**Background**

In dry country, dust takes a large share of a solar row's yield, and water for washing has to be trucked in. Installers of such rows want a solar panel cleaning robot that lives on the row and cleans it dry, every day, unattended. They fit it to rows that already stand, and their own crews service it on site.

**Goals**

- Clean every cell across the row in one pass, without water, at 0.15 m/s or more.
- Run 1.5 hours on a charge at a mean draw of 45 W. The on-board supply is 25.6 V nominal, and the row's charger gives 29.2 V at 1 A.
- Park clear of the cells, within 600 mm of the row's end, and stay there without power in a 40 m/s wind.
- Let a crew change the worn cleaning tool on the row with hand tools.
- Weigh 12 kg or less, for one person to lift.

**Constraints**

- Modules: 1195 x 545 x 35 mm, long side along a level row, tilted 25 degrees. The frame has a 12 mm lip, 1.5 mm above the glass, and a 30 x 2 mm flange underneath. The cells fill a centred band 512 mm wide. Frames 30 and 40 mm deep also occur.
- Only the cleaning tool may touch the glass. Modules may not be drilled.
- Room: 140 mm past each long edge, 130 mm above the glass, 60 mm below the frame. Purlins lie at least 100 mm in from the long edges.
- Desert sun, blown dust, occasional rain.
- No finger may reach the travel drive (ISO 13857); the cleaning tool may be open.
- 200 robots a year. The maker is a small metalworking shop with a few assemblers, and can take on one large forming tool.

The designer's answer:

**What wind and slope ask**

I take 8.5 kg where a light robot is worse. Square to the glass that is 8.5 x 9.81 x cos 25° = 76 N.

- Lift at 40 m/s: 960 Pa on two housings of 0.45 x 0.204 m is about 176 N. Weight alone doesn't hold the robot down.
- Push along the row: 1.2 x 960 Pa on about 0.066 m² of housings, brush and hangers is some 76 N.
- Down the slope: at 9.9 kg, 41 N.

**Layout: two carriages on the frame, a brush between**

Four wheels run on the frame's lips, so the glass carries only bristles. A housing stands over each long edge of the module, and two flat bars join them.

| Choice | Taken | Alternative, and why it loses |
|---|---|---|
| Cleaning | Rotating brush | Air knife: a 512 x 2 mm slot at 50 m/s takes 77 W in the air alone, against 45 W for everything |
| Holding down | Sprung rollers under the flange | Weight alone: 76 N against 176 N of lift |
| Drive | A motor a side, belted to both wheels | Motor on one wheel: half the wheel load, so half the grip |
| Joining the sides | Two bars, 144 mm apart | One tube: if one drive stalls, 60 N over 528 mm puts 16 N m on each of its clamps. Two bars halve that |
| Parking | Ramps under the rails | Motor brakes: they need power to release, and hold only through dusty tyres |

**Staying on the edges**

Two fixed rollers hang the robot on the module's upper edge. Two on sprung arms press the lower edge: a 5.1 N/mm spring squeezed 3.5 mm, on levers of 26 and 36 mm, gives 13 N each.

One roller a side runs under the flange, midway between the axles. Its spring, 12.4 N/mm squeezed 8 mm on equal levers, gives 99 N. The wheels then carry 76 + 198 = 274 N. Slots in the hangers move these rollers 5 mm each way for other frames.

**Parking on a 2 mm ramp**

Two rails carry the module's edges on for 500 mm. Each under roller climbs a 20 degree ramp and parks behind it. Leaving takes 2 x 99 x tan 20° = 72 N, plus running drag of about 30 N (estimate), against 76 N of wind.

At the crest the springs reach 124 N each, so climbing needs 90 + 30 = 120 N.

**Travel drive**

Each 17 W gearmotor gives 1.8 N m at 60 rpm, with a 4 N m peak. On 60 mm wheels, through 1:1 belts, that is 60 N a side, 120 N in all, at 0.19 m/s. The crest takes all the rated pull for a moment, and the tyres need a friction of 120 / 324 = 0.37.

At peak torque each belt pulls 140 N. The gearhead allows 100 N at 10 mm from its face, but the pulleys sit at 11.5 and 24 mm. An outboard bearing on three posts therefore shares the load, about 70 N on each. The rear axle's belt pulls 27 mm from the nearer bearing: 3.8 N m, or 75 MPa in 8 mm stainless that yields at about 200 MPa. The belts' preload comes on top of both sums, and has to be worked out.

No shaft links the sides; the controller compares both encoders and stops on skew.

**Brush**

The brush is 72 mm across and 510 mm long, and turns at 300 rpm. Straight tufts would miss 1 mm of the cells at each side, so those at its ends splay, to sweep 518 mm. The tips move at 1.1 m/s, six times the travel speed. The 30 W motor's 0.7 N m covers 19 N of bristle drag. Slots at both ends set its height 5 mm either way; nominally the bristles reach 2 mm into the glass plane.

A forked hub drives a cross pin at the upper end. At the lower end a forked stub slides out through a self-aligning bearing.

**Pieces and processes**

| Pieces | Material | Process, and what it asks |
|---|---|---|
| Two covers | ASA | Vacuum formed on one tool, routed differently; 3° draft |
| Base plates | Acrylic, 5 mm | Laser cut; screw seats routed to 3.8 mm, rubber bushes let the sheet grow |
| Wheel skirts | Acrylic, 3 mm | Laser cut, a plate and a strip for each wheel, cemented under the base plates; 3.5 mm above the lip, they pass a 2.8 mm step between modules |
| Bars, clamps, blocks, stops | 6061 | Sawn from stock sections, drilled and tapped |
| Side plates | 6061, 5 mm | Laser cut, bearing seats bored, dowel holes reamed |
| Dust walls, brackets, battery strap | 5052 | Laser cut and bent |
| Axles, drive hub, stub | 303 stainless | Turned, flats and forks milled |
| Wheels | 6061, TPU tyre | Hub turned, tyre moulded on |
| Guide rollers | 6061, EPDM tyre | Core turned, tyre cured on |
| Bay | 6063 tube | Sawn, drilled, welded |
| Dock, contacts | Acetal, brass, bronze | Milled; laser cut and nickel plated |

Bought: gearmotors, belts, bearings, brush, battery, sensors, IP66 boxes and M12 connectors.

**Power and leads**

The 25.6 V, 3.2 Ah pack holds 82 Wh, or 1.8 h at 45 W. It sits in the lower housing, the controller in the upper. An 8 mm link lead and a 6 mm motor lead cross in a groove under the front bar, closed by a folded strip to 16.2 x 8.8 mm. They are laid in with their plugs on.

At the dock, two bronze leaves slide onto pads. A reed switch keeps the pads dead until the robot's magnet stands over it.

**Assembly and service**

Each carriage is built on its outer plate and closed by the inner one, on two dowels. Then come bars, leads, base plates, boxes, brush and covers. The bay and far stops clamp onto the frame's flange.

Before a cover comes off, the crew parks the robot and turns off its rocker switch. To change the brush, it takes off the lower cover, loosens one grub screw and draws the stub. The brush slides 16 mm off its hub and is lowered between the rails, upper end first. Its 512 mm tube has 3 mm to spare there; splayed end tufts bend past the rails.

To change a belt, the outboard bearing is taken off and the motor lowered 6 mm. The slack belt slides off the wheel's flangeless pulley.

**Check against the brief**

| Target | Verdict |
|---|---|
| All cells in one pass | Met: the splayed brush sweeps 518 mm on 512 mm of cells, 3 mm over at each side. Its PP core, pinned at the upper end, shrinks by about 1 mm in 20 K of cold, which leaves 2 mm at the lower side. Lengthwise the brush runs past both ends |
| 0.15 m/s | Met: 0.19 m/s |
| 1.5 h at 45 W | Met by calculation with a new pack, 1.8 h; below 83% of its capacity it must be replaced. The mean draw is to be tested |
| Row's charger | Met: 29.2 V at 1 A through the dock |
| Parked clear, within 600 mm | Met: 24 mm clear of the cells, 500 mm bay. A low sun can still throw the housings' shadow on the end cells; the yield lost has to be worked out |
| 40 m/s without power | Not shown: about 102 N of hold against 76 N, but the ramps alone give 72 N. The parked robot's drag has to be measured; if it falls short, ramps and springs must change, within the pull the drive has for climbing |
| Tool change on the row | Met, with hand tools |
| 12 kg | Budget 8.5 kg; the pieces add up nearer 9.9 kg. To be weighed |
| 140 / 130 / 60 mm of room | Met: 122, 113 and 47 mm |
| Purlins 100 mm in | Met: the bay's clamps, the farthest in, end 85 mm from the long edge |
| 30 and 40 mm frames | Robot met, with no travel left over. Bay and far stops missed: they suit 35 mm only. Both other depths need their own; the screw holes in a 30 mm rail have to be worked out |
| Only the tool on the glass, no drilling | Met: the skirts, next lowest, clear the glass by 5 mm; bay and stops are clamped |
| Sun, dust, rain | Not shown. Motors and battery are IP65, the boxes IP66; the heat in the closed housings has to be worked out against the battery's and electronics' limits |
| 200 a year, one large tool | Tool met: both covers come off one. Assembly time has to be worked out |
| ISO 13857 | Met at the inner rim: a 7 mm slot, 26 mm from the pulleys. Met under the housings: the bare 6.5 mm between lip and base plate would let a fingertip touch the wheels. Their skirts leave 3.5 mm over lip and rail, 3 mm from the tyre (2 needed), and up to 5.6 mm beside the frame and at their ends, 10 mm or more from it (10 needed). They clear the guide rollers by 2 mm, and park 38 mm short of the dock. Other openings to be tried with a test finger |

Weak spots, all still open:

- Grip on a dusty lip decides whether the robot climbs its ramps. The friction of 0.37 has to be tested there, since short of the ramps nothing holds the robot in a storm.
- The dust walls are baffles, not seals. A slit of about 4 mm stays open beside each brush arch, and needs a sealing lip.
- The rocker switch is the only manual cut-off; there is no emergency button. This can't stay: a latching one on the lower housing must cut the supply of all three motors, and its place has to be worked out.

For the buyer: the model that follows still lacks the button, the sealing lips, and the bays and far stops for 30 and 40 mm frames. I won't release it without them.

design.py (build123d, millimetres) builds the pieces and their assembly, and ends with product, the parts list, where each made piece names the folder of its shop programs. Its other words: bodies: what moves as one, the first standing still; joins: how the copies of a body hold; joints: a tree, each at 0 in the pose drawn; holds_by: the pair that keeps a setting, or hand, or load; stops: copies that meet at the end of a range; loops: pins that close a linkage; couples: gears, screws, belts and cables; followers: pushed along until they touch; springs: their two ends; cables: drawn only; order: each copy with the way it comes from, and how far; show: about six seconds of the product at work; stands: false if it is held, hung or bolted down; mounted: what a wall, door or bench holds; planet: wheels on a carrier; bends: pressed aside as the other moves; yearly: how many are made in a year; spec: the ratings, loads, sizes and flows of such a product; drives: what moves each axis; tools: tool points with their payload. Part 1 of 4:

FILE: design.py
"""Waterless solar panel cleaning robot, standing on a 36-cell module with its parking bay.

Robot frame: X up the slope, Y along the row (the brush leads toward -Y), Z out of the glass.
The X sizes are those of the upper carriage; the lower carriage mirrors them.
"""

import math
from collections import namedtuple
from functools import cache

from build123d import *


TILT = 25
UPPER, LOWER = SIDES = 1, -1
Gearmotor = namedtuple("Gearmotor", "d pilot circle screw gearbox motor cap")

# Module, 1195 x 545 x 35
MODULE_LENGTH, MODULE_WIDTH, MODULE_Y = 1195, 545, -340
FRAME_DEPTH, LIP_Z, LIP_WIDTH = 35, 1.5, 12
FRAME_WALL, FRAME_FLANGE, LAMINATE_T, LAMINATE_PLAY = 2, 30, 5, 1.5
CELL, CELL_CORNER, CELL_T, CELL_PITCH, CELL_COUNT = 125, 10, 0.3, (129, 127), (4, 9)
RIBBON_WIDTH, RIBBON_T, RIBBON_PITCH = 1.8, 0.1, 62
EDGE_X, FRAME_BOTTOM = MODULE_WIDTH / 2, LIP_Z - FRAME_DEPTH

# Covers: both come off one tool
RIM_Z, COVER_X, COVER_DEPTH, COVER_LENGTH = 20, 188, 204, 450
COVER_DRAFT, COVER_EDGE_R, INNER_CORNER_R, OUTER_CORNER_R = 3, 10, 16, 24
COVER_WALL, COVER_SHEET, COVER_TRIM, SEAL_T, SEAL_FITTED = 2.2, 4, 4, 1, 0.8
DECK_Z = 90
RIDGE_ROWS = [(-20, 100), (0, 105), (25, 110), (60, 113), (110, 112), (160, 107), (204, 99), (224, 94)]  # from the inner wall, height
DROOP, DROOP_FROM = 16, 105  # the ridge's two arms fall toward the ends
SCOOP_AT, SCOOP_FULLNESS, SCOOP_TOE, SCOOP_SHOULDER = (230, 235), 2.5, (184, 171), (215, 222)
ARCH_R, ARCH_Z, BLIND_ARCH_R, BLIND_ARCH_FROM = 44, 38, 40, 54
WINDOW, WINDOW_AT, WINDOW_R, WINDOW_VIEW = (26, 72), (340, 154), 3.5, (17, 63, 0.5)
WINDOW_LAP, WINDOW_FLANGE_T, GLUE_GAP = 4, 2, 0.1
COVER_SCREW_X, COVER_SCREW_Z = (230, 360), 35
SWITCH_X, SWITCH_Z, SWITCH_HOLE, SWITCH_NOTCH = 294, 27, (19.2, 13), (23, 17)
SWITCH_BEZEL, SWITCH_R = (21, 15, 4), 1
SWITCH_BODY, SWITCH_POTTING = (19, 12.7, 11), (15, 10, 17)
SWITCH_SLIT = 4  # takes the rocker's lead into the opening, which its plug doesn't pass
SEAM_X, SEAM_WIDTH, SEAM_TOP = 200, 2, 64  # in the upper cover's corner beside the brush
RIM_STEP_X, RIM_STEP = 260, 3  # in the lower cover's rim beside the brush
COVER_OUTER_X = COVER_X + COVER_DEPTH
LEAN = math.tan(math.radians(COVER_DRAFT))

# Base plates and bars
BASE_Z, BASE_T, BASE_TOP = 8, 5, 13
BASE_X, BASE_FRONT = {UPPER: 192, LOWER: 186}, {UPPER: -128, LOWER: -219}  # the slot under the rim stays below 8 mm, 25 mm from the belts (ISO 13857)
BASE_BACK, BASE_OUTER_X, BASE_R, BASE_CORNER_R, BASE_DRAIN = 217, 389, 7, 26, (243, -212, 4)  # drain: x, y, diameter
# Cast sheet varies in thickness, so each screw's seat is machined from the top face. A sleeve takes the screw's force; a rubber bush holds it in the plate, and lets the acrylic grow.
BASE_SEAT_D, BASE_SEAT_T, BASE_HOLE_D, BASE_SLEEVE, LEAF_SLEEVE = 11, 3.8, 8, (6, 4.2, 5), (5, 3.2, 5)
BUSH_FLANGE, BUSH_LENGTH, BUSH_GRIP = (10, 1.5), 3.5, 0.2  # the flange is squeezed by a fifth
BAR_T = 6
CROSS_Y, CROSS_WIDTH, TIE_Y, TIE_WIDTH = 57, 40, 201, 32
CROSS_END, CROSS_BASE_X = 380, 372  # the cross bar runs on under each housing, and carries its outer edge
# The duct is a groove in the cross bar, closed by a channel: 16.2 x 8.8 clear. Inside each housing its two leads rise through a mouth, and pass a tunnel through the frame.
LINK_D, MOTOR_LEAD_D, LINK_Y, MOTOR_LEAD_Y = 8, 6, CROSS_Y + 3.5, CROSS_Y - 4.5  # M12 cordsets
DUCT, DUCT_STRIP_T, DUCT_STRIP_END, DUCT_MOUTH_X, DUCT_MOUTH_R, TUNNEL_HEIGHT = (18, 4.6), 0.8, 206, (189, 217), 4, 17  # a plug passes mouth and tunnel
BAR_TOP = BASE_TOP + BAR_T
# Skirts under the base plates keep fingertips off the wheels (ISO 13857): a plate 3.5 mm above the lip, and a strip 5.5 mm beside the frame that reaches 10 mm below the lip
SKIRT_T, SKIRT_LENGTH, SKIRT_SLOT, SKIRT_X, SKIRT_DROP = 3, 68, 42, (248, 278), 10

# Side plates, and the blocks between them
PLATE_T, INNER_X, OUTER_X = 5, 244, 279
PLATE_BOTTOM, PLATE_TOP, PLATE_R = 14, 56, 5
INNER_FRONT, CHEEK_R, BRUSH_CHEEK_Z = -113, 40, 74
GAP_X, OUTER_FACE = INNER_X + PLATE_T, OUTER_X + PLATE_T
GAP, GAP_MIDDLE = OUTER_X - GAP_X, (OUTER_X + GAP_X) / 2
TIE_END = OUTER_X - 0.5
CLAMP_HEIGHT, CLAMP_SCREW_Z, BAR_SCREW_X, BAR_BASE_X = 30, 41, 8, 222
CROSS_SCREW_Y, TIE_SCREW_Y, CLAMP_THREAD, BLOCK_THREAD, COUNTERSINK_D, HEAD_SINK = 13, 9, 12, 10, 9.2, 0.12
FRONT_BLOCK_Y, FRONT_BLOCK, FRONT_SCREW_Z = -22, (16, 40), (31, 47)
EAR_X, EAR_SCREW_X, EAR_Y, EAR_Z, EAR_THREAD = (250, 278), (258, 270), 210, 55, 8  # where the cover brackets sit on the frame
FOOT_Y, FOOT_BLOCK, FOOT_SCREW_Z, FOOT_BASE_X = -EAR_Y, (GAP - 2, 12, EAR_Z - BASE_TOP), (30, 40), 270
FOOT_X = OUTER_X - FOOT_BLOCK[0] / 2
DOWEL_D, DOWEL_SEAT_D, DOWEL_HOLE_D = 4, 3.99, 4.02  # ISO 2338: tight in the block, and sliding in both plates
DOWELS = [(FRONT_BLOCK_Y, sum(FRONT_SCREW_Z) / 2), (TIE_Y, CLAMP_SCREW_Z)]

# Travel drive
WHEEL_D, WHEEL_WIDTH, HUB_D, HUB_BOSS_D, HUB_LAND, HUB_SCREW = 60, 12, 50, 20, 1, 5.5
HUB_HOLES, HUB_HOLE_D, HUB_HOLE_R, TYRE_KEY = 6, 9, 17, (4, 1)
WHEELBASE, MOTOR_Y, BELT_LENGTH, TRAVEL_SHAFT = 216, 15, 325, 40
SHAFT_D, SHAFT_FLAT, SHAFT_PLAY, AXLE_END_X = 8, 3.5, 0.02, 214
BEARING_D, BEARING_WIDTH, BEARING_FLANGE, RING_D = 22, 7, (25, 1.5), 12
SEAT_D, LEAD_IN = BEARING_D - 0.01, 0.3  # 22 M7
PULLEY_TEETH, BELT_PITCH, PULLEY_WIDTH, BELT_WIDTH, PULLEY_X = 18, 5, 12, 9, (232.5, 220)  # HTD 5M; front belt, rear belt
TRAVEL_MOTOR = Gearmotor(d=36, pilot=14, circle=28, screw=3, gearbox=40, motor=48, cap=12)
MOTOR_PILOT, MOTOR_PLATE_T, MOTOR_THREAD = 2, 3, 8
# The belts slope 23 degrees: lowering the motor takes 2.2 mm off their centres, and raising it adds 1.2. Only the motor's pulleys have flanges, so a slack belt slides off its wheel's pulley.
SLIDE_DOWN, SLIDE_UP, SLIDE_FLOAT = 6, 3, 0.8  # it floats sideways until both belts pull alike
SLIDE_SCREW, SLIDE_LAND = (15, 36), 7  # screws: beside and under the shaft
# An outboard bearing on three posts carries the end of the motor's shaft: with 140 N on each belt, it and the gearhead's bearing take about 70 N each.
POSTS, POST_LENGTH, POST_FLATS, POST_LAND = [(16, -22), (16, 22), (-26, 0)], 30, 7, 6  # above and below the shaft, outside both belts
BEARING_PLATE_AT = MOTOR_PLATE_T + POST_LENGTH
BELT_CENTRES = (BELT_LENGTH - PULLEY_TEETH * BELT_PITCH) / 2
WHEEL_X, AXLE_Z = EDGE_X - LIP_WIDTH / 2, LIP_Z + WHEEL_D / 2
AXLE_Y = (MOTOR_Y - WHEELBASE / 2, MOTOR_Y + WHEELBASE / 2)
MOTOR_Z = AXLE_Z + math.sqrt(BELT_CENTRES**2 - (WHEELBASE / 2) ** 2)
PULLEY_R = PULLEY_TEETH * BELT_PITCH / math.tau - 0.57
HUB_X, HUB_LENGTH = GAP_X + BEARING_FLANGE[1] + 0.1, GAP - 2 * BEARING_FLANGE[1] - 0.2
AXLE_LENGTH = OUTER_FACE + 0.5 - AXLE_END_X

# Dust walls between the brush and the belts
DUST_Y, DUST_T, DUST_GAP, DUST_FLANGE_END, DUST_SCREW_Y, DUST_SCREW_Z = -125.5, 1.5, 2, -107, -114, (22, 48)

# Guide rollers
ROLLER_D, ROLLER_CORE_D, ROLLER_WIDTH, ROLLER_LIP = 44, 34, 16, (19, 2)
ROLLER_SHOULDER, UNDER_SHOULDER, PIVOT_SHOULDER = 40, 20, 12  # ISO 7379, 8 mm, M6
ROLLER_STACK, UNDER_STACK = ROLLER_SHOULDER + 0.5, UNDER_SHOULDER + 0.5  # the screw clamps rings and spacers before its shoulder seats
ROLLER_X, ROLLER_Y = EDGE_X + ROLLER_D / 2, {UPPER: (-66, 170), LOWER: AXLE_Y}
ROLLER_BLOCK, ROLLER_SCREW_Y = (20, 26, 20), 8
ARM_Z, ARM_T, ARM_WIDTH, ARM_LENGTH, ARM_TAIL, ARM_SWING = 14, 11.8, 16, 36, 30, 8
SPRING_AT, SPRING_D, SPRING_WIRE, SPRING_FITTED, SPRING_FREE, SPRING_POCKET_D = 26, 8, 1, 14.5, 18, 9
PIVOT_Y = [y + ARM_LENGTH for y in ROLLER_Y[LOWER]]
BLOCK_AT = {UPPER: [(y, BASE_TOP) for y in ROLLER_Y[UPPER]], LOWER: [(y, ARM_Z + PIVOT_SHOULDER) for y in PIVOT_Y]}
ROLLER_BEARING_Z = (0, BEARING_WIDTH + ROLLER_LIP[1])
SPACER_LENGTH, UNDER_SPACER_LENGTH, SPACER_BORE = ROLLER_STACK - ROLLER_WIDTH, UNDER_STACK - ROLLER_WIDTH, SHAFT_D + 0.1

# Under rollers: midway between the axles, each is sprung against the frame with 100 N
# They run on the outer 20 mm of its flange. The row's purlins lie further in, under the modules' short sides.
HANGER_Y, HANGER, HANGER_SCREW_Z, HANGER_TRAVEL, HANGER_BEAM, HANGER_R = MOTOR_Y, (10, 20), (22, 35), 5, 12, 1.5
UNDER_LEVER, UNDER_TAIL, UNDER_BAR, UNDER_SWING, UNDER_CATCH = 32, 42, (25, 16), 5, 0.6  # the tail's heel meets the hanger once the roller is free
UNDER_SPRING_D, UNDER_SPRING_WIRE, UNDER_SPRING_FITTED, UNDER_SPRING_FREE, UNDER_POCKET = 12, 1.8, 24, 32, (13, 12)
UNDER_Z = FRAME_BOTTOM - ROLLER_D / 2
UNDER_SEAT_Z = UNDER_Z + UNDER_BAR[1] / 2 - UNDER_POCKET[1]

# Brush
BRUSH_Y, BRUSH_Z, BRUSH_D, BRUSH_ROWS, BRUSH_LEAD, TUFT_PITCH, CORE_D = -165, 34, 72, 12, 630, 7.5, 32
BRUSH_FACE, BRUSH_SWEEP, BRUSH_LIFT = 510, 518, 5  # the end tufts splay past the cells
# The roller hangs between the drive hub and a stub. With the stub drawn out it slides off the hub, and drops between the rails of the bay.
TUBE_D, TUBE_BORE, TUBE_LENGTH, JOURNAL_D = 20, 12, 512, 12
SOCKET_D, SOCKET_DEPTH = JOURNAL_D + 0.1, 38  # in the tube's ends
PIN_D, PIN_X, PIN_LENGTH, PIN_SLOT = 3, {UPPER: 246, LOWER: 226}, {UPPER: 30, LOWER: 18}, (3.2, 7.5)  # only the upper pin holds the core, which is free to grow
STUB_END, DRIVE_HUB_X, DRIVE_HUB_D, DRIVE_BORE_DEPTH, DRIVE_SCREW_X = 308, (263, 281), 16, 17, 272
FLINGER_D, FLINGER_T, FLINGER_HUB, FLINGER_BORE = 40, 3.5, (18, 1.5), JOURNAL_D - 0.1
UNIT_HOLES, UNIT_HOLE_D, UNIT_D, UNIT_EAR, UNIT_DEPTH, UNIT_RING = 48, 7, 38, (15, 5.5), 11.5, (19, 5, 16.5)  # KFL001
BRUSH_MOTOR = Gearmotor(d=42, pilot=25, circle=35, screw=4, gearbox=39, motor=48, cap=10)
BRUSH_SHAFT, BRUSH_PLATE_HOLES, BRUSH_ARCH = 22, 58, 35
BRUSH_MOTOR_X, RING_SCREW = OUTER_FACE + MOTOR_PLATE_T, UNIT_RING[2] - 2.5
BRUSH_SCREW_Y = {side: (BRUSH_Y - holes / 2, BRUSH_Y + holes / 2) for side, holes in ((UPPER, BRUSH_PLATE_HOLES), (LOWER, UNIT_HOLES))}
ROW_PHASE = 360 * PIN_X[UPPER] / BRUSH_LEAD + 180 / BRUSH_ROWS  # a gap between two rows lies over the upper pin

# Cover brackets
BRACKET_T, BRACKET_R, BRACKET_Z, BRACKET_FOOT, BRACKET_SCREW_IN, BRACKET_X = 2, 2, (18, 43), 25, 18, (218, 368)
TAB_WIDTH, TAB_SCREW_Y, EAR_DEPTH, BRACKET_STEP = 32, 8, 22, (RIM_STEP_X + 2, RIM_Z + RIM_STEP + 2)  # step: its lower edge stays behind the rim

# Battery
BATTERY, BATTERY_AT = (72, 112, 58), (347, -78)
TRAY_T, TRAY_LENGTH, TRAY_LIP, TRAY_PLAY, STRAP_WIDTH, STRAP_FOOT, PAD_T, PAD_FITTED = 1.5, 88, 16, 0.5, 30, 18, 3, 2
STRAP_SCREW_Y = BATTERY[1] / 2 + TRAY_PLAY + TRAY_T + STRAP_FOOT / 2 + 1
STRAP_LENGTH, TRAY_R = 2 * STRAP_SCREW_Y + STRAP_FOOT - 2, 3

# Stock enclosures, their boards and their M12 connectors
BOX_AT, BOX, BOX_HEIGHT = {UPPER: (344.5, 151), LOWER: (-346, 119)}, {UPPER: (80, 120), LOWER: (75, 80)}, 65
BOX_WALL, BOX_R, BOX_BOSS_D, BOX_FEET, BOX_THREAD, LID_DEPTH = 3, 4.5, 8, {UPPER: (40, 64), LOWER: (40, 24)}, 6, 13
GASKET_T, GASKET_FITTED = 2, 1.4
BOARD_Z, BOARD_T, BOARD = 23.5, 1.6, {UPPER: (58, 94), LOWER: (58, 54)}
PORT_PITCH, PORT_Z, PORT_HOLE, PORT_INSIDE, PORT_NOSE, PLUG_END, THIN_LEAD_D = 19, (35.5, 54.5), 12.2, 6, (6, 14), 42, 4
PORTS = {  # across the box, which end, which row
    UPPER: {"front sensor": (-1, -1, 0), "link": (1, -1, 0), "lower motor": (0, -1, 0), "rear sensor": (-1, -1, 1), "brush motor": (0, -1, 1), "upper motor": (1, -1, 1)},
    LOWER: {"link": (-1, -1, 0), "motor out": (0, -1, 0), "battery": (0, -1, 1), "motor in": (-1, -1, 1), "switch": (1, -1, 1), "charge": (1, 1, 1), "dock sensor": (0, 1, 1)},
}
PLUG_KINDS = {"link": "Link plug", "lower motor": "Motor lead plug", "motor out": "Motor lead plug"}
DISPLAY, DISPLAY_HOLES, DISPLAY_POST = (36, 80), (31, 75), 9  # 16 x 2 character module
LID_TOP = BASE_TOP + BOX_HEIGHT
LID_Z, DISPLAY_Z = LID_TOP - LID_DEPTH, LID_TOP - BOX_WALL - DISPLAY_POST - BOARD_T
SOCKET_Z = BOARD_Z + BOARD_T + 3
SOCKETS = {  # from the middle of each board
    UPPER: {"rear sensor": (-23, -30), "front sensor": (-23, -18), "link": (-3, -33.5), "lower motor": (23, -28), "upper motor": (23, -8), "brush motor": (23, 11), "display": (20, 30)},
    LOWER: {"battery": (-18, -11), "link": (0, -11), "switch": (18, -11), "charge": (-9.5, 10.5), "dock sensor": (14, 12)},
}

# Sensors and charging contacts
# The two end sensors run over the end stops. The dock sensor runs 60 mm outside them, and meets no metal but its target.
SENSOR_Z, SENSOR_LENGTH, SENSOR_CAP, SENSOR_AT = -8, 45, (6.6, 5), [(ROLLER_X, -99), (ROLLER_X, 208), (-364, 202)]  # no metal for 12 mm behind the face
LEAF_X, LEAF_SCREW_Y, LEAF_WIDTH, LEAF_T, LEAF_R = (-314, -340), (165, 174), 8, 0.8, 2
LEAF_ROOT, LEAF_ARM, LEAF_TIP, LEAF_SLOPE, LEAF_KICK = (161, 180), 33, 10, 17, 45
LEAF_SEAT_Y, LEAF_SEAT_WIDTH, LEAF_CUSHION, SEAT_Z = (163, 188), 10, (8, 1.5), BASE_TOP - BASE_SEAT_T
MAGNET_AT, MAGNET = (-ROLLER_X, 208), (10, 5)
CLIP_AT, CLIP_D, CLIP_T, CLIP_WIDTH, CLIP_SCREW = [(362, -80), (-318, -168)], 3.5, 1, 10, 7

# Parking bay beyond the module's end, with the dock and the end stops
BAY_Y, BAY_LENGTH, RAIL_WIDTH, RAIL_WALL, RAIL_ACCESS, RAIL_CHAMFER = MODULE_Y + MODULE_LENGTH / 2, 500, 15, 2, 9, 0.5
BAY_TIE_DEPTH, BAY_BOLT_X = 25, 200  # the ties are shallower than the rails, so that their welds lie clear of the tracks
RAIL_X, RAIL_Z, BAY_TIE_LENGTH = EDGE_X - RAIL_WIDTH / 2, LIP_Z - FRAME_DEPTH / 2, MODULE_WIDTH - 2 * RAIL_WIDTH
TRAVEL = (-485, 800)  # parked clear of the module; brush beyond its far end
STOP, STOP_TOP, STOP_SCREW_Z, STOP_THREAD = (32, 22, 25), SENSOR_Z - 2.5, (-16, -26), 13
STOP_AT = [(side, ROLLER_Y[side][k] + way * (ROLLER_D + STOP[1]) / 2 - end) for k, way, end in ((1, 1, TRAVEL[0]), (0, -1, TRAVEL[1])) for side in SIDES]
# The module isn't drilled: the far stops and the bay are clamped on the flange of its frame, each by a jaw and two M5 screws at 3 N m.
JAW_WIDTH, JAW_T, JAW_TOE, JAW_HEEL, JAW_SCREW, CLAMP_FOOT_T = 25, 8, 8, (10, 14), (4.5, 6), 10  # toe, heel and screws: from the flange's edge
JAW_DRAW = 0.2  # the toe meets the flange before the heel meets the foot
JAW_AHEAD, FAR_STOP_SCREW_X, LUG_RISE = 33, (8, 24), (FRAME_DEPTH - BAY_TIE_DEPTH) / 2  # a far stop's jaw stands clear of the module's corner
RAMP_LEG, RAMP_T, RAMP_LENGTH, RAMP_ANGLE, RAMP_LAND, RAMP_PLAY = 15, 2, 20, 20, 0.4, 0.3
RAMP_SLOPE = math.tan(math.radians(RAMP_ANGLE))
RAMP_Y = HANGER_Y - TRAVEL[0] - RAMP_PLAY - ROLLER_D / 2 * math.tan(math.radians(RAMP_ANGLE / 2)) - RAMP_LAND / RAMP_SLOPE - RAMP_LENGTH / 2
DOCK, DOCK_PAD, PAD_TOP, PAD_THREAD = (100, 60, 40), (12, 36, 1.5), 0.5, 9
DOCK_Y = LEAF_ROOT[1] + LEAF_ARM - TRAVEL[0] - 18
DOCK_BOLT_Y, DOCK_PAD_Y, DOCK_SCREW_Y = DOCK_Y + DOCK[1] / 2, DOCK_Y + 4, (DOCK_Y + 29, DOCK_Y + 36)
DOCK_STEP_X, DOCK_TOP, DOCK_GUTTER = -349, PAD_TOP - DOCK_PAD[2], (10, 8)  # the gutter parts the two poles
DOCK_PADS = [(SENSOR_AT[2][0], STOP_TOP), *[(x, PAD_TOP) for x in LEAF_X]]  # the sensor's target, and the poles
DOCK_WELL, INLET_THREAD = (sum(LEAF_X) / 2, DOCK_Y + 46, 10), (9, 14)  # well: x, y, diameter; thread: of the inlet, tapped
INLET_AT = (DOCK_WELL[0], DOCK_Y + DOCK[1], -24)
REED_AT, REED = (MAGNET_AT[0], MAGNET_AT[1] - TRAVEL[0]), (8, 46)

CLINCH = {4: (5.4, 7.9), 5: (6.4, 8.7)}  # hole, body
CLEAR = {3: 3.4, 4: 4.5, 5: 5.5, 6: 6.6}
WASHER = {3: (3.2, 7, 0.5), 5: (5.3, 10, 1)}  # ISO 7089: bore, diameter, thickness
PITCH = {3: 0.5, 4: 0.7, 5: 0.8, 6: 1, 8: 1, 12: 1.5, 16: 1.5}
BOTTOM = (Align.CENTER, Align.CENTER, Align.MIN)
TOP = (Align.CENTER, Align.CENTER, Align.MAX)


def patch(x0, x1, y0, y1, radius=0):
    """A rectangle between its limits."""
    with BuildSketch() as sketch:
        with Locations(((x0 + x1) / 2, (y0 + y1) / 2)):
            Rectangle(abs(x1 - x0), abs(y1 - y0))
        if radius:
            fillet(sketch.vertices(), radius)
    return sketch.sketch


def turned(*points):
    """The half section through (radius, z) points, ready to revolve about Z."""
    with BuildSketch(Plane.XZ) as half:
        with BuildLine():
            Polyline(*points, close=True)
        make_face()
    return half.sketch


def bent(corners, thickness, radius):
    """The section of a bent sheet whose middle runs through these corners."""
    with BuildSketch() as section:
        with BuildLine():
            FilletPolyline(*corners, radius=radius + thickness / 2)
        trace(line_width=thickness)
    return section.sketch


def blind(d, depth):
    """A tapped or plain blind hole from z = 0 downward, ending in its drill's point."""
    r = (d - PITCH.get(d, 0)) / 2
    full = depth + 2 * PITCH.get(d, 0)
    with BuildPart() as hole:
        revolve(turned((0, 0), (d / 2, 0), (d / 2, -depth), (r, -depth), (r, -full), (0, -full - r * math.tan(math.radians(20)))), Axis.Z)
    return hole.part


def mouths(part, d):
    """The edges of a part's bores of this diameter."""
    return part.edges().filter_by(GeomType.CIRCLE).filter_by(lambda edge: abs(2 * edge.radius - d) < 0.001 and edge.is_closed)


def facing(at, normal, x_dir=None):
    """The place whose z points along normal."""
    return Plane(at, x_dir or ((0, 1, 0) if abs(normal[0]) > 0.5 else (1, 0, 0)), normal).location


# ---------------------------------------------------------------- covers


@cache
def ridge_line():
    line = Edge.make_spline([Vector(*row) for row in RIDGE_ROWS])
    return [line @ (k / 240) for k in range(241)]


def top_height(u, v):
    """The height of a cover's top, u from its inner wall and v from its middle: a T-shaped ridge between two scooped decks."""
    a, b = next((a, b) for a, b in zip(ridge_line(), ridge_line()[1:]) if b.X >= u)
    ridge = a.Y + (b.Y - a.Y) * (u - a.X) / (b.X - a.X) - DROOP * (max(abs(v) - DROOP_FROM, 0) / (COVER_LENGTH / 2 - DROOP_FROM)) ** 2.5
    du, dv = SCOOP_AT[0] - u, max(SCOOP_AT[1] - abs(v), 0)
    toe, shoulder = (((du / p) ** SCOOP_FULLNESS + (dv / q) ** SCOOP_FULLNESS) ** (1 / SCOOP_FULLNESS) - 1 for p, q in (SCOOP_TOE, SCOOP_SHOULDER))
    rise = 0 if toe <= 0 else 1 if shoulder >= 0 else toe / (toe - shoulder)
    return DECK_Z + (ridge - DECK_Z) * (1 - math.cos(math.pi * rise)) / 2


def top_section(u, inset):
    points = []
    for v in range(-231, 232, 11):
        normal = Vector(top_height(u - 1, v) - top_height(u + 1, v), top_height(u, v - 1) - top_height(u, v + 1), 2).normalized()
        points.append(Vector(COVER_X + u, v, top_height(u, v)) - normal * inset)
    return Wire([Edge.make_spline(points, parameters=list(range(len(points))))])


def arch(radius, foot):
    with BuildSketch() as outline:
        with BuildLine():
            Polyline((-radius, ARCH_Z), (-radius, foot), (radius, foot), (radius, ARCH_Z))
            CenterArc((0, ARCH_Z), radius, 0, 180)
        make_face()
    return outline.sketch


@cache
def cover_body(inset=0, foot=RIM_Z):
    """A cover as a solid; inset by the wall it is the room inside, and the forming tool."""
    back = inset + (foot - RIM_Z) * LEAN
    top = Shell.make_loft([top_section(u, inset) for u in range(-6, 211, 9)]).face()
    with BuildPart() as body:
        with BuildSketch(Plane.XY.offset(foot)) as plan:
            add(patch(COVER_X + back, COVER_OUTER_X - back, back - COVER_LENGTH / 2, COVER_LENGTH / 2 - back))
            fillet(plan.vertices().group_by(Axis.X)[0], INNER_CORNER_R - back)
            fillet(plan.vertices().group_by(Axis.X)[-1], OUTER_CORNER_R - back)
        extrude(amount=DECK_Z + 30 - foot, taper=COVER_DRAFT)
        add(Solid.extrude(top, (0, 0, 60)), mode=Mode.SUBTRACT)
        fillet([e for e in body.edges() if e.bounding_box().min.Z > DECK_Z - 20], COVER_EDGE_R - inset)
        # The tool marks an arch at both ends of the inner wall; the one at the brush is cut out.
        with BuildSketch(Plane.YZ.offset(COVER_X + (BLIND_ARCH_FROM - RIM_Z) * LEAN + inset)):
            with Locations((BRUSH_Y, ARCH_Z), (-BRUSH_Y, ARCH_Z)):
                Circle(BLIND_ARCH_R - inset / 2)
            split(bisect_by=Plane.XZ.offset(2 - BLIND_ARCH_FROM), keep=Keep.BOTTOM)
        extrude(amount=4)
    return body.part


def wall_places(sign=1):
    """The five screws of a cover, on its outside, z pointing out of the wall."""
    back = (COVER_SCREW_Z - RIM_Z) * LEAN
    ends = [facing((sign * x, e * (COVER_LENGTH / 2 - back), COVER_SCREW_Z), (0, e, LEAN)) for e in (-1, 1) for x in COVER_SCREW_X]
    return [*ends, facing((sign * (COVER_OUTER_X - back), 0, COVER_SCREW_Z), (sign, 0, LEAN))]


def cover_shell(brush_y):
    with BuildPart() as cover:
        add(cover_body())
        add(cover_body(COVER_WALL, RIM_Z - 1), mode=Mode.SUBTRACT)
        with BuildSketch(Plane((COVER_X - 5, brush_y, 0), (0, 1, 0), (1, 0, 0))):
            add(arch(ARCH_R, 0))
        extrude(amount=17, mode=Mode.SUBTRACT)
        with Locations(*wall_places()):
            Cylinder(CLEAR[4] / 2, 10, mode=Mode.SUBTRACT)
    return cover.part


@cache
def make_upper_cover():
    with BuildPart() as cover:
        add(cover_shell(BRUSH_Y))
        with BuildSketch(Plane.XY.offset(DECK_Z)):
            with Locations(WINDOW_AT):
                RectangleRounded(*WINDOW, WINDOW_R)
        extrude(amount=5, both=True, mode=Mode.SUBTRACT)
        with BuildSketch(Plane.XZ.offset(COVER_LENGTH / 2)):
            with Locations((SEAM_X, SEAM_TOP / 2)):
                SlotOverall(SEAM_TOP, SEAM_WIDTH, rotation=90)
        extrude(amount=-8, mode=Mode.SUBTRACT)
    return cover.part


def switch_notch():
    return patch(SWITCH_X - SWITCH_NOTCH[0] / 2, SWITCH_X + SWITCH_NOTCH[0] / 2, RIM_Z - 5, SWITCH_Z + SWITCH_NOTCH[1] / 2, 2)


@cache
def make_lower_cover():
    """Stands turned half round, so its brush end is its +Y."""
    with BuildPart() as cover:
        add(cover_shell(-BRUSH_Y))
        with BuildSketch(Plane.XZ.offset(-COVER_LENGTH / 2)):
            add(switch_notch())
        extrude(amount=5, both=True, mode=Mode.SUBTRACT)
        with BuildSketch(Plane.XZ.offset(-COVER_LENGTH / 2)):
            add(patch(COVER_X - 10, RIM_STEP_X, RIM_Z - 10, RIM_Z + RIM_STEP, RIM_STEP))
        extrude(amount=18, mode=Mode.SUBTRACT)
    return cover.part


def make_window():
    """Flush with the deck, with a bezel round the display's field; its flange is bonded to the inside."""
    with BuildPart() as window:
        with BuildSketch():
            RectangleRounded(WINDOW[0] + 2 * WINDOW_LAP, WINDOW[1] + 2 * WINDOW_LAP, WINDOW_R)
        extrude(amount=-WINDOW_FLANGE_T)
        with BuildSketch():
            RectangleRounded(WINDOW[0] - 0.4, WINDOW[1] - 0.4, WINDOW_R - 0.2)
        extrude(amount=COVER_WALL + GLUE_GAP)
        with BuildSketch(Plane.XY.offset(COVER_WALL + GLUE_GAP)):
            RectangleRounded(*WINDOW_VIEW[:2], WINDOW_R)
        extrude(amount=-WINDOW_VIEW[2], mode=Mode.SUBTRACT)
    return window.part


# ---------------------------------------------------------------- brush


def tuft_section(k):
    z, root = k * TUFT_PITCH / 2 - BRUSH_FACE / 2, CORE_D / 2
    tip, half = (BRUSH_D / 2, 4.6) if k % 2 else (BRUSH_D / 2 - 0.8, 4)
    # The last tuft at each end leans outward
    lean = math.copysign(max(abs(z) - BRUSH_FACE / 2 + TUFT_PITCH, 0) / TUFT_PITCH * (BRUSH_SWEEP - BRUSH_FACE) / 2 / (tip - root), z)
    flat_points = (root, -1.6), (tip - 1.2 * half, -half), (tip, 0), (tip - 1.2 * half, half), (root, 1.6)
    a, b, top, c, d = [(x, y, lean * (x - root)) for x, y in flat_points]
    outline = Wire([Edge.make_line(a, b), Edge.make_three_point_arc(b, top, c), Edge.make_line(c, d), Edge.make_line(d, a)])
    return Pos(0, 0, z) * Rot(0, 0, -360 * z / BRUSH_LEAD) * outline


def make_bristle_row():
    """One left-handed row of tufts."""
    with BuildPart() as row:
        add(Solid.make_loft([tuft_section(k) for k in range(round(2 * BRUSH_FACE / TUFT_PITCH) + 1)], ruled=True))
    return row.part


def make_brush_core():
    with BuildPart() as core:
        Cylinder(CORE_D / 2, BRUSH_FACE)
        Hole(TUBE_D / 2 + 0.1)
        with Locations((0, 0, PIN_X[UPPER])):
            Cylinder(PIN_D / 2, CORE_D + 2, rotation=(0, 90, 0), mode=Mode.SUBTRACT)
    return core.part


def make_brush_tube():
    with BuildPart() as tube:
        Cylinder(TUBE_D / 2, TUBE_LENGTH)
        Hole(TUBE_BORE / 2)
        with Locations(*[(0, 0, side * (TUBE_LENGTH - SOCKET_DEPTH) / 2) for side in SIDES]):
            Cylinder(SOCKET_D / 2, SOCKET_DEPTH, mode=Mode.SUBTRACT)
        chamfer([edge for edge in mouths(tube, SOCKET_D) if abs(edge.center().Z) > TUBE_LENGTH / 2 - 1], 0.5)
        with Locations(*[(0, 0, side * PIN_X[side]) for side in SIDES]):
            Cylinder(PIN_D / 2, TUBE_D + 2, rotation=(0, 90, 0), mode=Mode.SUBTRACT)
    return tube.part


# ---------------------------------------------------------------- module


def make_module_frame():
    with BuildPart() as frame:
        with Locations((0, 0, LIP_Z)):
            Box(MODULE_WIDTH, MODULE_LENGTH, FRAME_DEPTH, align=TOP)
        shelf = -LAMINATE_T - LIP_Z
        for inset, z0, z1 in ((LIP_WIDTH, shelf, LIP_Z), (FRAME_WALL, -LAMINATE_T, 0), (FRAME_WALL, FRAME_BOTTOM + FRAME_WALL, shelf), (FRAME_FLANGE, FRAME_BOTTOM, shelf)):
            with Locations((0, 0, z0)):
                Box(MODULE_WIDTH - 2 * inset, MODULE_LENGTH - 2 * inset, z1 - z0, align=BOTTOM, mode=Mode.SUBTRACT)
    return frame.part


def make_module_laminate():
    with BuildPart() as laminate:
        with Locations((0, 0, -LAMINATE_T)):
            Box(MODULE_WIDTH - 2 * (FRAME_WALL + LAMINATE_PLAY), MODULE_LENGTH - 2 * (FRAME_WALL + LAMINATE_PLAY), LAMINATE_T - CELL_T, align=BOTTOM)
    return laminate.part


def make_module_cell():
    with BuildPart() as cell:
        with BuildSketch() as outline:
            Rectangle(CELL, CELL)
            chamfer(outline.vertices(), CELL_CORNER)
        extrude(amount=-CELL_T)
    return cell.part


def make_module_ribbon():
    """Joins a string of cells."""
    with BuildPart() as ribbon:
        Box(RIBBON_WIDTH, CELL_PITCH[1] * (CELL_COUNT[1] - 1) + CELL, RIBBON_T, align=BOTTOM)
    return ribbon.part


# ---------------------------------------------------------------- brush ends and brush drive


def flat(z0, z1, radius=SHAFT_D / 2):
    """What is milled off a shaft for a set screw; it faces +X."""
    with BuildPart() as cut:
        with BuildSketch(Plane.XY.offset(z0)):
            add(patch(radius - SHAFT_D / 2 + SHAFT_FLAT, 2 * radius, -radius, radius))
        extrude(amount=z1 - z0)
    return cut.part


def fork_x(side):
    """Where the forked end of the drive hub or the stub lies, from the middle of the brush; the pin has 0.3 mm of end play in the upper fork."""
    return PIN_X[side] + PIN_D / 2 - PIN_SLOT[1] + (0.3 if side == UPPER else 0)


def fork(side):
    """The slot that takes the tube's cross pin."""
    with BuildPart() as slot:
        with Locations((0, 0, fork_x(side))):
            Box(TUBE_D, *PIN_SLOT, align=BOTTOM)
    return slot.part


def make_brush_stub():
    """Slides out through its bearing; its z is the distance from the middle of the brush."""
    with BuildPart() as stub:
        with Locations((0, 0, fork_x(LOWER))):
            Cylinder((JOURNAL_D - SHAFT_PLAY) / 2, STUB_END - fork_x(LOWER), align=BOTTOM)
        chamfer(stub.edges().filter_by(GeomType.CIRCLE), 0.5)
        add(fork(LOWER), mode=Mode.SUBTRACT)
    return stub.part


def make_drive_hub():
    """Sits on the gearmotor's shaft, so that nothing needs aligning; its z is the distance from the middle of the brush."""
    tip, (shoulder, end), spigot, body = fork_x(UPPER), DRIVE_HUB_X, (JOURNAL_D - SHAFT_PLAY) / 2, DRIVE_HUB_D / 2
    with BuildPart() as hub:
        revolve(turned((0, tip), (spigot - 0.5, tip), (spigot, tip + 0.5), (spigot, shoulder), (body, shoulder), (body, end), (0, end)), Axis.Z)
        with Locations((0, 0, end)):
            Cylinder(SHAFT_D / 2, DRIVE_BORE_DEPTH, align=TOP, mode=Mode.SUBTRACT)
        chamfer(mouths(hub, SHAFT_D).sort_by(Axis.Z)[-1], LEAD_IN)
        add(fork(UPPER), mode=Mode.SUBTRACT)
        with Locations(facing((0, 0, DRIVE_SCREW_X), (1, 0, 0))):
            Cylinder(2, DRIVE_HUB_D, align=BOTTOM, mode=Mode.SUBTRACT)
    return hub.part


def make_flinger():
    """Pushed on the drive hub or the stub, it throws dust clear of the bearing."""
    r, hub, bore, disc_t = FLINGER_D / 2, FLINGER_HUB[0] / 2, FLINGER_BORE / 2, FLINGER_T - FLINGER_HUB[1]
    with BuildPart() as disc:
        revolve(turned((bore, 0), (r, 0), (r, disc_t), (hub, disc_t), (hub, FLINGER_T), (bore, FLINGER_T)), Axis.Z)
    return disc.part


def make_spring_pin(length):
    with BuildPart() as pin:
        Cylinder(PIN_D / 2, length)
        Hole(PIN_D / 2 - 0.6)
    return pin.part


def make_unit_housing():
    """KFL001 self-aligning flange unit, with the outer ring of its insert."""
    with BuildPart() as housing:
        with BuildSketch():
            Circle(UNIT_D / 2)
            with GridLocations(UNIT_HOLES, 0, 2, 1):
                Circle(UNIT_EAR[0] / 2)
            make_hull()
        extrude(amount=UNIT_EAR[1])
        Cylinder(UNIT_D / 2 - 0.5, UNIT_DEPTH, align=BOTTOM)
        Hole(UNIT_RING[0] / 2 + 0.1)
        Cylinder(UNIT_RING[0] / 2 + 2.5, UNIT_RING[1], align=BOTTOM, mode=Mode.SUBTRACT)
        with GridLocations(UNIT_HOLES, 0, 2, 1):
            Hole(UNIT_HOLE_D / 2)
    return housing.part


def make_unit_ring():
    with BuildPart() as ring:
        with Locations((0, 0, UNIT_RING[1])):
            Cylinder(UNIT_RING[0] / 2, UNIT_RING[2] - UNIT_RING[1], align=BOTTOM)
        Hole(JOURNAL_D / 2)
        with Locations(facing((0, 0, RING_SCREW), (1, 0, 0))):
            Cylinder(1.5, UNIT_RING[0], align=BOTTOM, mode=Mode.SUBTRACT)
    return ring.part


def make_nut_plate():
    """Holds the flange unit's two nuts behind the outer plate, and closes the slot round the stub."""
    with BuildPart() as plate:
        with BuildSketch():
            RectangleRounded(UNIT_HOLES + 18, JOURNAL_D + 2 * BRUSH_LIFT + 6, PLATE_R)
            Circle(JOURNAL_D / 2 + 1, mode=Mode.SUBTRACT)
            with GridLocations(UNIT_HOLES, 0, 2, 1):
                Circle(CLINCH[5][0] / 2, mode=Mode.SUBTRACT)
        extrude(amount=MOTOR_PLATE_T)
    return plate.part


def motor_holes(motor):
    return [(a * motor.circle / math.sqrt(8), b * motor.circle / math.sqrt(8)) for a in SIDES for b in SIDES]


def motor_length(motor):
    return motor.gearbox + motor.motor + motor.cap


def motor_face(motor):
    """The holes for a gearmotor's pilot and four screws."""
    with BuildSketch() as holes:
        Circle(motor.pilot / 2 + 0.1)
        with Locations(*motor_holes(motor)):
            Circle(CLEAR[motor.screw] / 2)
    return holes.sketch


def make_motor_plate():
    """Carries the brush motor; its slots set the height of the brush."""
    with BuildPart() as plate:
        with BuildSketch():
            RectangleRounded(BRUSH_PLATE_HOLES + 14, BRUSH_MOTOR.d - 4, PLATE_R)
            add(motor_face(BRUSH_MOTOR), mode=Mode.SUBTRACT)
            with GridLocations(BRUSH_PLATE_HOLES, 0, 2, 1):
                SlotOverall(2 * BRUSH_LIFT + 5, CLEAR[5], rotation=90, mode=Mode.SUBTRACT)
        extrude(amount=MOTOR_PLATE_T)
    return plate.part


def make_motor_slide():
    """Carries a travel motor and its outboard bearing, and tightens both belts as it is raised; its x points up, and its screws lie under the belts."""
    (beside, under), (top, wide) = SLIDE_SCREW, (size + POST_LAND for size in POSTS[1])
    half = [(top, wide), (top - 3 * POST_LAND, wide), (-2 * POST_LAND, beside + SLIDE_LAND), (-under - SLIDE_UP - SLIDE_LAND, beside + SLIDE_LAND)]
    with BuildPart() as slide:
        with BuildSketch() as outline:
            Polygon(*half, *[(x, -y) for x, y in half[::-1]], align=None)
            fillet(outline.vertices(), PLATE_R)
            add(motor_face(TRAVEL_MOTOR), mode=Mode.SUBTRACT)
            with Locations(*[((SLIDE_DOWN - SLIDE_UP) / 2 - under, s * beside) for s in SIDES]):
                SlotCenterToCenter(SLIDE_DOWN + SLIDE_UP, 4 + 2 * SLIDE_FLOAT, mode=Mode.SUBTRACT)
            with Locations(*POSTS):
                Circle(CLEAR[4] / 2, mode=Mode.SUBTRACT)
        extrude(amount=MOTOR_PLATE_T)
    return slide.part


def make_bearing_plate():
    """Holds the outboard bearing. It centres itself on the motor's shaft before its screws are tightened, and comes off for a change of belts."""
    with BuildPart() as plate:
        with BuildSketch():
            Polygon(*POSTS, align=None)
            offset(amount=POST_LAND)
            Circle(SEAT_D / 2, mode=Mode.SUBTRACT)
            with Locations(*POSTS):
                Circle(CLEAR[4] / 2, mode=Mode.SUBTRACT)
        extrude(amount=PLATE_T)
        chamfer(mouths(plate, SEAT_D).sort_by(Axis.Z)[0], LEAD_IN)
    return plate.part


def sleeve(d, bore, length):
    with BuildPart() as part:
        revolve(turned((bore / 2, 0), (d / 2, 0), (d / 2, length), (bore / 2, length)), Axis.Z)
    return part.part


def make_gearmotor_case(motor):
    """A planetary gearmotor; its face is z = 0, and its shaft points to +Z."""
    r, pilot, bore, can, back = motor.d / 2, motor.pilot / 2, SHAFT_D / 2 + 0.02, -motor.gearbox - motor.motor, -motor_length(motor)
    with BuildPart() as case:
        revolve(turned((bore, MOTOR_PILOT), (pilot, MOTOR_PILOT), (pilot, 0), (r, 0), (r, -motor.gearbox), (r - 0.6, -motor.gearbox), (r - 0.6, can), (r, can),
                       (r, back + 1.5), (r - 1.5, back), (0, back), (0, -14), (bore, -14)), Axis.Z)
        with Locations(*motor_holes(motor)):
            Cylinder(motor.screw / 2, MOTOR_THREAD, align=TOP, mode=Mode.SUBTRACT)
    return case.part


def make_gearmotor_shaft(length, journal=0):
    """Its flat stops short of a journal at its end."""
    with BuildPart() as shaft:
        revolve(turned((0, -13.9), (SHAFT_D / 2, -13.9), (SHAFT_D / 2, length - 0.5), (SHAFT_D / 2 - 0.5, length), (0, length)), Axis.Z)
        add(flat(MOTOR_PILOT + 3, length - journal), mode=Mode.SUBTRACT)
    return shaft.part


# ---------------------------------------------------------------- frame


BAR_BASE_HOLES = {CROSS_Y: [(x, s * CROSS_SCREW_Y) for x in (BAR_BASE_X, CROSS_BASE_X) for s in SIDES], TIE_Y: [(BAR_BASE_X, 0), (GAP_MIDDLE + BAR_SCREW_X, 0)]}


def clamp_holes(screw_y):
    return [(a * BAR_SCREW_X, b * screw_y) for a in SIDES for b in SIDES]


def bar(end, width, screw_y, base_holes):
    """Flat bar along X. Four countersunk screws hold it to each clamp; the base plates hang on screws of their own."""
    with BuildPart() as part:
        Box(2 * end, width, BAR_T, align=BOTTOM)
        with Locations(*[facing((s * GAP_MIDDLE + x, y, 0), (0, 0, -1)) for s in SIDES for x, y in clamp_holes(screw_y)]):
            CounterSinkHole(CLEAR[4] / 2, COUNTERSINK_D / 2, counter_sink_angle=90)
        with Locations(*[(s * x, y) for s in SIDES for x, y in base_holes]):
            Hole(2)
    return part.part


def duct_mouth(side):
    return patch(*[side * x for x in DUCT_MOUTH_X], -DUCT[0] / 2, DUCT[0] / 2, DUCT_MOUTH_R)


def make_cross_bar():
    """Its underside holds the cable duct, into which the leads are laid with their plugs on."""
    with BuildPart() as part:
        add(bar(CROSS_END, CROSS_WIDTH, CROSS_SCREW_Y, BAR_BASE_HOLES[CROSS_Y]))
        Box(sum(DUCT_MOUTH_X), *DUCT, align=BOTTOM, mode=Mode.SUBTRACT)
        with BuildSketch():
            add([duct_mouth(side) for side in SIDES])
        extrude(amount=BAR_T, mode=Mode.SUBTRACT)
    return part.part


def duct_corners():
    """The middle of the duct strip's sheet, from the cross bar's underside."""
    y, floor = (DUCT[0] - DUCT_STRIP_T) / 2 - GLUE_GAP, DUCT_STRIP_T / 2 - BASE_T
    return [(-y, DUCT[1]), (-y, floor), (y, floor), (y, DUCT[1])]


def make_duct_strip():
    """Folded to a channel, whose legs stand in the bar's groove; it hangs no lower than the base plates."""
    with BuildPart() as strip:
        with BuildSketch(Plane.YZ):
            add(bent(duct_corners(), DUCT_STRIP_T, DUCT_STRIP_T))
        extrude(amount=DUCT_STRIP_END, both=True)
    return strip.part


def make_tie_bar():
    return bar(TIE_END, TIE_WIDTH, TIE_SCREW_Y, BAR_BASE_HOLES[TIE_Y])


def clamp(width, screw_y, height):
    """Stands on a bar, and sets the two side plates apart."""
    with BuildPart() as block:
        Box(GAP, width, height, align=BOTTOM)
        with Locations(*[(0, s * screw_y, CLAMP_SCREW_Z - BAR_TOP) for s in SIDES]):
            Cylinder(2.5, GAP, rotation=(0, 90, 0), mode=Mode.SUBTRACT)
        with Locations(*[facing((*at, 0), (0, 0, -1)) for at in clamp_holes(screw_y)]):
            add(blind(4, CLAMP_THREAD), mode=Mode.SUBTRACT)
    return block.part


def make_cross_clamp():
    """The two leads pass through it."""
    with BuildPart() as block:
        add(clamp(CROSS_WIDTH, CROSS_SCREW_Y, CLAMP_HEIGHT))
        Box(GAP, DUCT[0], TUNNEL_HEIGHT, align=BOTTOM, mode=Mode.SUBTRACT)
    return block.part


def make_tie_clamp():
    """Takes the rear dowel, and carries the rear cover bracket."""
    with BuildPart() as block:
        add(clamp(TIE_WIDTH, TIE_SCREW_Y, EAR_Z - BAR_TOP))
        with Locations((0, 0, DOWELS[1][1] - BAR_TOP)):
            Cylinder(DOWEL_SEAT_D / 2, GAP, rotation=(0, 90, 0), mode=Mode.SUBTRACT)
        with Locations(*[(x - GAP_MIDDLE, EAR_Y - TIE_Y, EAR_Z - BAR_TOP) for x in EAR_SCREW_X]):
            add(blind(4, EAR_THREAD), mode=Mode.SUBTRACT)
    return block.part

def make_front_block():
    with BuildPart() as block:
        Box(GAP, *FRONT_BLOCK, align=BOTTOM)
        with Locations(*[(0, 0, z - BASE_TOP) for z in FRONT_SCREW_Z]):
            Cylinder(2.5, GAP, rotation=(0, 90, 0), mode=Mode.SUBTRACT)
        with Locations((0, 0, DOWELS[0][1] - BASE_TOP)):
            Cylinder(DOWEL_SEAT_D / 2, GAP, rotation=(0, 90, 0), mode=Mode.SUBTRACT)
        with Locations(*[facing((a * BAR_SCREW_X, 0, 0), (0, 0, -1)) for a in SIDES]):
            add(blind(4, BLOCK_THREAD), mode=Mode.SUBTRACT)
    return block.part


def make_foot_block():
    """Carries the front cover bracket; its +X end lies on the outer plate."""
    with BuildPart() as block:
        Box(*FOOT_BLOCK, align=BOTTOM)
        with Locations(*[facing((FOOT_BLOCK[0] / 2, 0, z - BASE_TOP), (1, 0, 0)) for z in FOOT_SCREW_Z]):
            add(blind(4, CLAMP_THREAD), mode=Mode.SUBTRACT)
        with Locations(*[(x - FOOT_X, 0, FOOT_BLOCK[2]) for x in EAR_SCREW_X]):
            add(blind(4, EAR_THREAD), mode=Mode.SUBTRACT)
        with Locations(facing((FOOT_BASE_X - FOOT_X, 0, 0), (0, 0, -1))):
            add(blind(4, BLOCK_THREAD), mode=Mode.SUBTRACT)
    return block.part


BAR_SCREW_Y = [y + s * dy for y, dy in ((CROSS_Y, CROSS_SCREW_Y), (TIE_Y, TIE_SCREW_Y)) for s in SIDES]
PLATE_SCREWS = [*[(y, CLAMP_SCREW_Z) for y in BAR_SCREW_Y], *[(FRONT_BLOCK_Y, z) for z in FRONT_SCREW_Z]]
SLIDE_SCREWS = [(MOTOR_Y + s * SLIDE_SCREW[0], MOTOR_Z - SLIDE_SCREW[1]) for s in SIDES]
HANGER_SCREWS, BRUSH_SCREWS = [(HANGER_Y, z) for z in HANGER_SCREW_Z], {side: [(y, BRUSH_Z) for y in BRUSH_SCREW_Y[side]] for side in SIDES}
FOOT_SCREWS, DUST_SCREWS = [(FOOT_Y, z) for z in FOOT_SCREW_Z], [(DUST_SCREW_Y, z) for z in DUST_SCREW_Z]


def block_screws(side):
    return [(y + s * ROLLER_SCREW_Y, z + ROLLER_BLOCK[2] / 2) for y, z in BLOCK_AT[side] for s in SIDES]


def side_plate(front):
    """What both side plates share, drawn in the robot's Y and Z. Two dowels bring their bearing seats in line."""
    with BuildSketch() as plate:
        add(patch(front, BASE_BACK, PLATE_BOTTOM, PLATE_TOP, PLATE_R))
        with Locations((MOTOR_Y, MOTOR_Z - SLIDE_DOWN)):
            Circle(TRAVEL_MOTOR.d / 2 + SLIDE_FLOAT + 0.5, mode=Mode.SUBTRACT)
        add(patch(CROSS_Y - CROSS_WIDTH / 2 - 2, CROSS_Y + CROSS_WIDTH / 2 + 2, 0, BAR_TOP + 0.5, 1), mode=Mode.SUBTRACT)
        add(patch(CROSS_Y - DUCT[0] / 2, CROSS_Y + DUCT[0] / 2, 0, BAR_TOP + TUNNEL_HEIGHT, PLATE_R), mode=Mode.SUBTRACT)
        with Locations(*[(y, AXLE_Z) for y in AXLE_Y]):
            Circle(SEAT_D / 2, mode=Mode.SUBTRACT)
        with Locations(*PLATE_SCREWS):
            Circle(CLEAR[5] / 2, mode=Mode.SUBTRACT)
        with Locations(*DOWELS):
            Circle(DOWEL_HOLE_D / 2, mode=Mode.SUBTRACT)
    return plate.sketch


def make_inner_plate():
    """Its windows let a key reach the screws in the outer plate."""
    with BuildPart() as plate:
        with BuildSketch():
            add(side_plate(INNER_FRONT))
            add(patch(TIE_Y - TIE_WIDTH / 2 - 2, TIE_Y + TIE_WIDTH, 0, BAR_TOP + 0.5, 1), mode=Mode.SUBTRACT)
            with Locations(*SLIDE_SCREWS):
                Circle(2, mode=Mode.SUBTRACT)
            with Locations((MOTOR_Y, MOTOR_Z + POSTS[2][0])):  # room for the screw of the lowest post
                SlotCenterToCenter(2 * SLIDE_DOWN, 2 * PLATE_R, rotation=90, mode=Mode.SUBTRACT)
            for y0, y1 in ((AXLE_Y[0] + 19, FRONT_BLOCK_Y - 11), (CROSS_Y + 23, AXLE_Y[1] - 19), (AXLE_Y[1] + 19, TIE_Y - 22)):
                add(patch(y0, y1, BAR_TOP + 6, PLATE_TOP - 5, PLATE_R), mode=Mode.SUBTRACT)
        extrude(amount=PLATE_T)
        chamfer(mouths(plate, SEAT_D), LEAD_IN)
        chamfer(mouths(plate, DOWEL_HOLE_D), LEAD_IN)
    return plate.part


def outer_plate(side):
    with BuildPart() as plate:
        with BuildSketch():
            add(side_plate(-BASE_BACK))
            if side == UPPER:  # the brush motor comes up into its arch from below
                with Locations((BRUSH_Y, BRUSH_CHEEK_Z - CHEEK_R)):
                    Circle(CHEEK_R)
                add(patch(-BASE_BACK, 0, -CHEEK_R, PLATE_BOTTOM), mode=Mode.SUBTRACT)
                add(patch(BRUSH_Y - BRUSH_ARCH / 2, BRUSH_Y + BRUSH_ARCH / 2, 0, BRUSH_Z + BRUSH_LIFT + BRUSH_ARCH / 2, PLATE_R), mode=Mode.SUBTRACT)
                with Locations(*BRUSH_SCREWS[side]):
                    Circle(CLINCH[5][0] / 2, mode=Mode.SUBTRACT)
            else:
                with Locations((BRUSH_Y, BRUSH_Z)):
                    SlotCenterToCenter(2 * BRUSH_LIFT, JOURNAL_D + 2, rotation=90, mode=Mode.SUBTRACT)
                with Locations(*BRUSH_SCREWS[side]):
                    SlotOverall(2 * BRUSH_LIFT + 5, CLEAR[5], rotation=90, mode=Mode.SUBTRACT)
            with Locations(*HANGER_SCREWS):
                Circle(CLINCH[5][0] / 2, mode=Mode.SUBTRACT)
            with Locations(*block_screws(side), *DUST_SCREWS):
                Circle(CLEAR[4] / 2, mode=Mode.SUBTRACT)
        extrude(amount=PLATE_T)
        with Locations(*[facing((*at, PLATE_T * (side == UPPER)), (0, 0, side)) for at in FOOT_SCREWS]):
            CounterSinkHole(CLEAR[4] / 2, COUNTERSINK_D / 2, counter_sink_angle=90)
        chamfer(mouths(plate, SEAT_D), LEAD_IN)
        chamfer(mouths(plate, DOWEL_HOLE_D), LEAD_IN)
    return plate.part


def make_upper_outer_plate():
    return outer_plate(UPPER)


def make_lower_outer_plate():
    return outer_plate(LOWER)


def dust_corners():
    """The middle of a dust wall's sheet, from the cover's inner wall to the end of its flange on the outer plate."""
    x = OUTER_X - DUST_T / 2
    return [(COVER_X, DUST_Y), (x, DUST_Y), (x, DUST_FLANGE_END)]


def dust_outline():
    """In X and Z: from the base plate to the cover's inner wall and roof."""
    def roof(u):
        return round(min(top_height(u + du, DUST_Y) for du in (-3, 0, 3)) - COVER_WALL - DUST_GAP)
    inner, foot, top = COVER_X + COVER_WALL + DUST_GAP, BASE_TOP + 0.5, roof(COVER_EDGE_R) - COVER_EDGE_R
    return [(inner, foot), (inner + (top - RIM_Z) * LEAN, top), *[(COVER_X + u, roof(u)) for u in (16, 40, 55, 70)], (OUTER_X - 8, roof(70)), (OUTER_X - 8, PLATE_TOP), (OUTER_X, PLATE_TOP), (OUTER_X, foot)]


def make_upper_dust_wall():
    """Parts the brush from the belts, and is screwed to the outer plate."""
    with BuildPart() as wall:
        with BuildSketch():
            add(bent(dust_corners(), DUST_T, DUST_T))
        extrude(amount=DECK_Z + 30)
        with BuildSketch(Plane.XZ):
            Polygon(*dust_outline()[::-1], align=None)
        extrude(amount=COVER_LENGTH / 2, mode=Mode.INTERSECT)
        with Locations(*[(OUTER_X, *at) for at in DUST_SCREWS]):
            Cylinder(CLINCH[4][0] / 2, 4 * DUST_T, rotation=(0, 90, 0), mode=Mode.SUBTRACT)
    return wall.part


def make_lower_dust_wall():
    with BuildPart() as wall:
        add(mirror(make_upper_dust_wall(), Plane.YZ, mode=Mode.PRIVATE))
    return wall.part


def bar_holes(side):
    """Where a base plate is screwed to the bars."""
    return [(side * x, y + dy) for y, holes in BAR_BASE_HOLES.items() for x, dy in holes]


def block_holes(side):
    return [(side * (GAP_MIDDLE + s * BAR_SCREW_X), FRONT_BLOCK_Y) for s in SIDES] + [(-FOOT_BASE_X, FOOT_Y)] * (side == LOWER)


def tab_holes(side):
    return [(side * (COVER_OUTER_X - BRACKET_SCREW_IN), s * TAB_SCREW_Y) for s in SIDES]


def box_feet(side):
    return [(a * BOX_FEET[side][0] / 2, b * BOX_FEET[side][1] / 2) for a in SIDES for b in SIDES]


def box_holes(side):
    return [(BOX_AT[side][0] + x, BOX_AT[side][1] + y) for x, y in box_feet(side)]


STRAP_HOLES = [(-BATTERY_AT[0], BATTERY_AT[1] + s * STRAP_SCREW_Y) for s in SIDES]
CLIPS = [Pos(*at, BASE_TOP) * Rot(0, 0, 180) for at in CLIP_AT]
CLIP_HOLES = [(x - CLIP_SCREW, y) for x, y in CLIP_AT]
LEAF_HOLES = [(x, y) for x in LEAF_X for y in LEAF_SCREW_Y]


def sleeve_holes(side):
    return [*bar_holes(side), *block_holes(side), *tab_holes(side), *box_holes(side), *[at for at in CLIP_HOLES + STRAP_HOLES if at[0] * side > 0]]
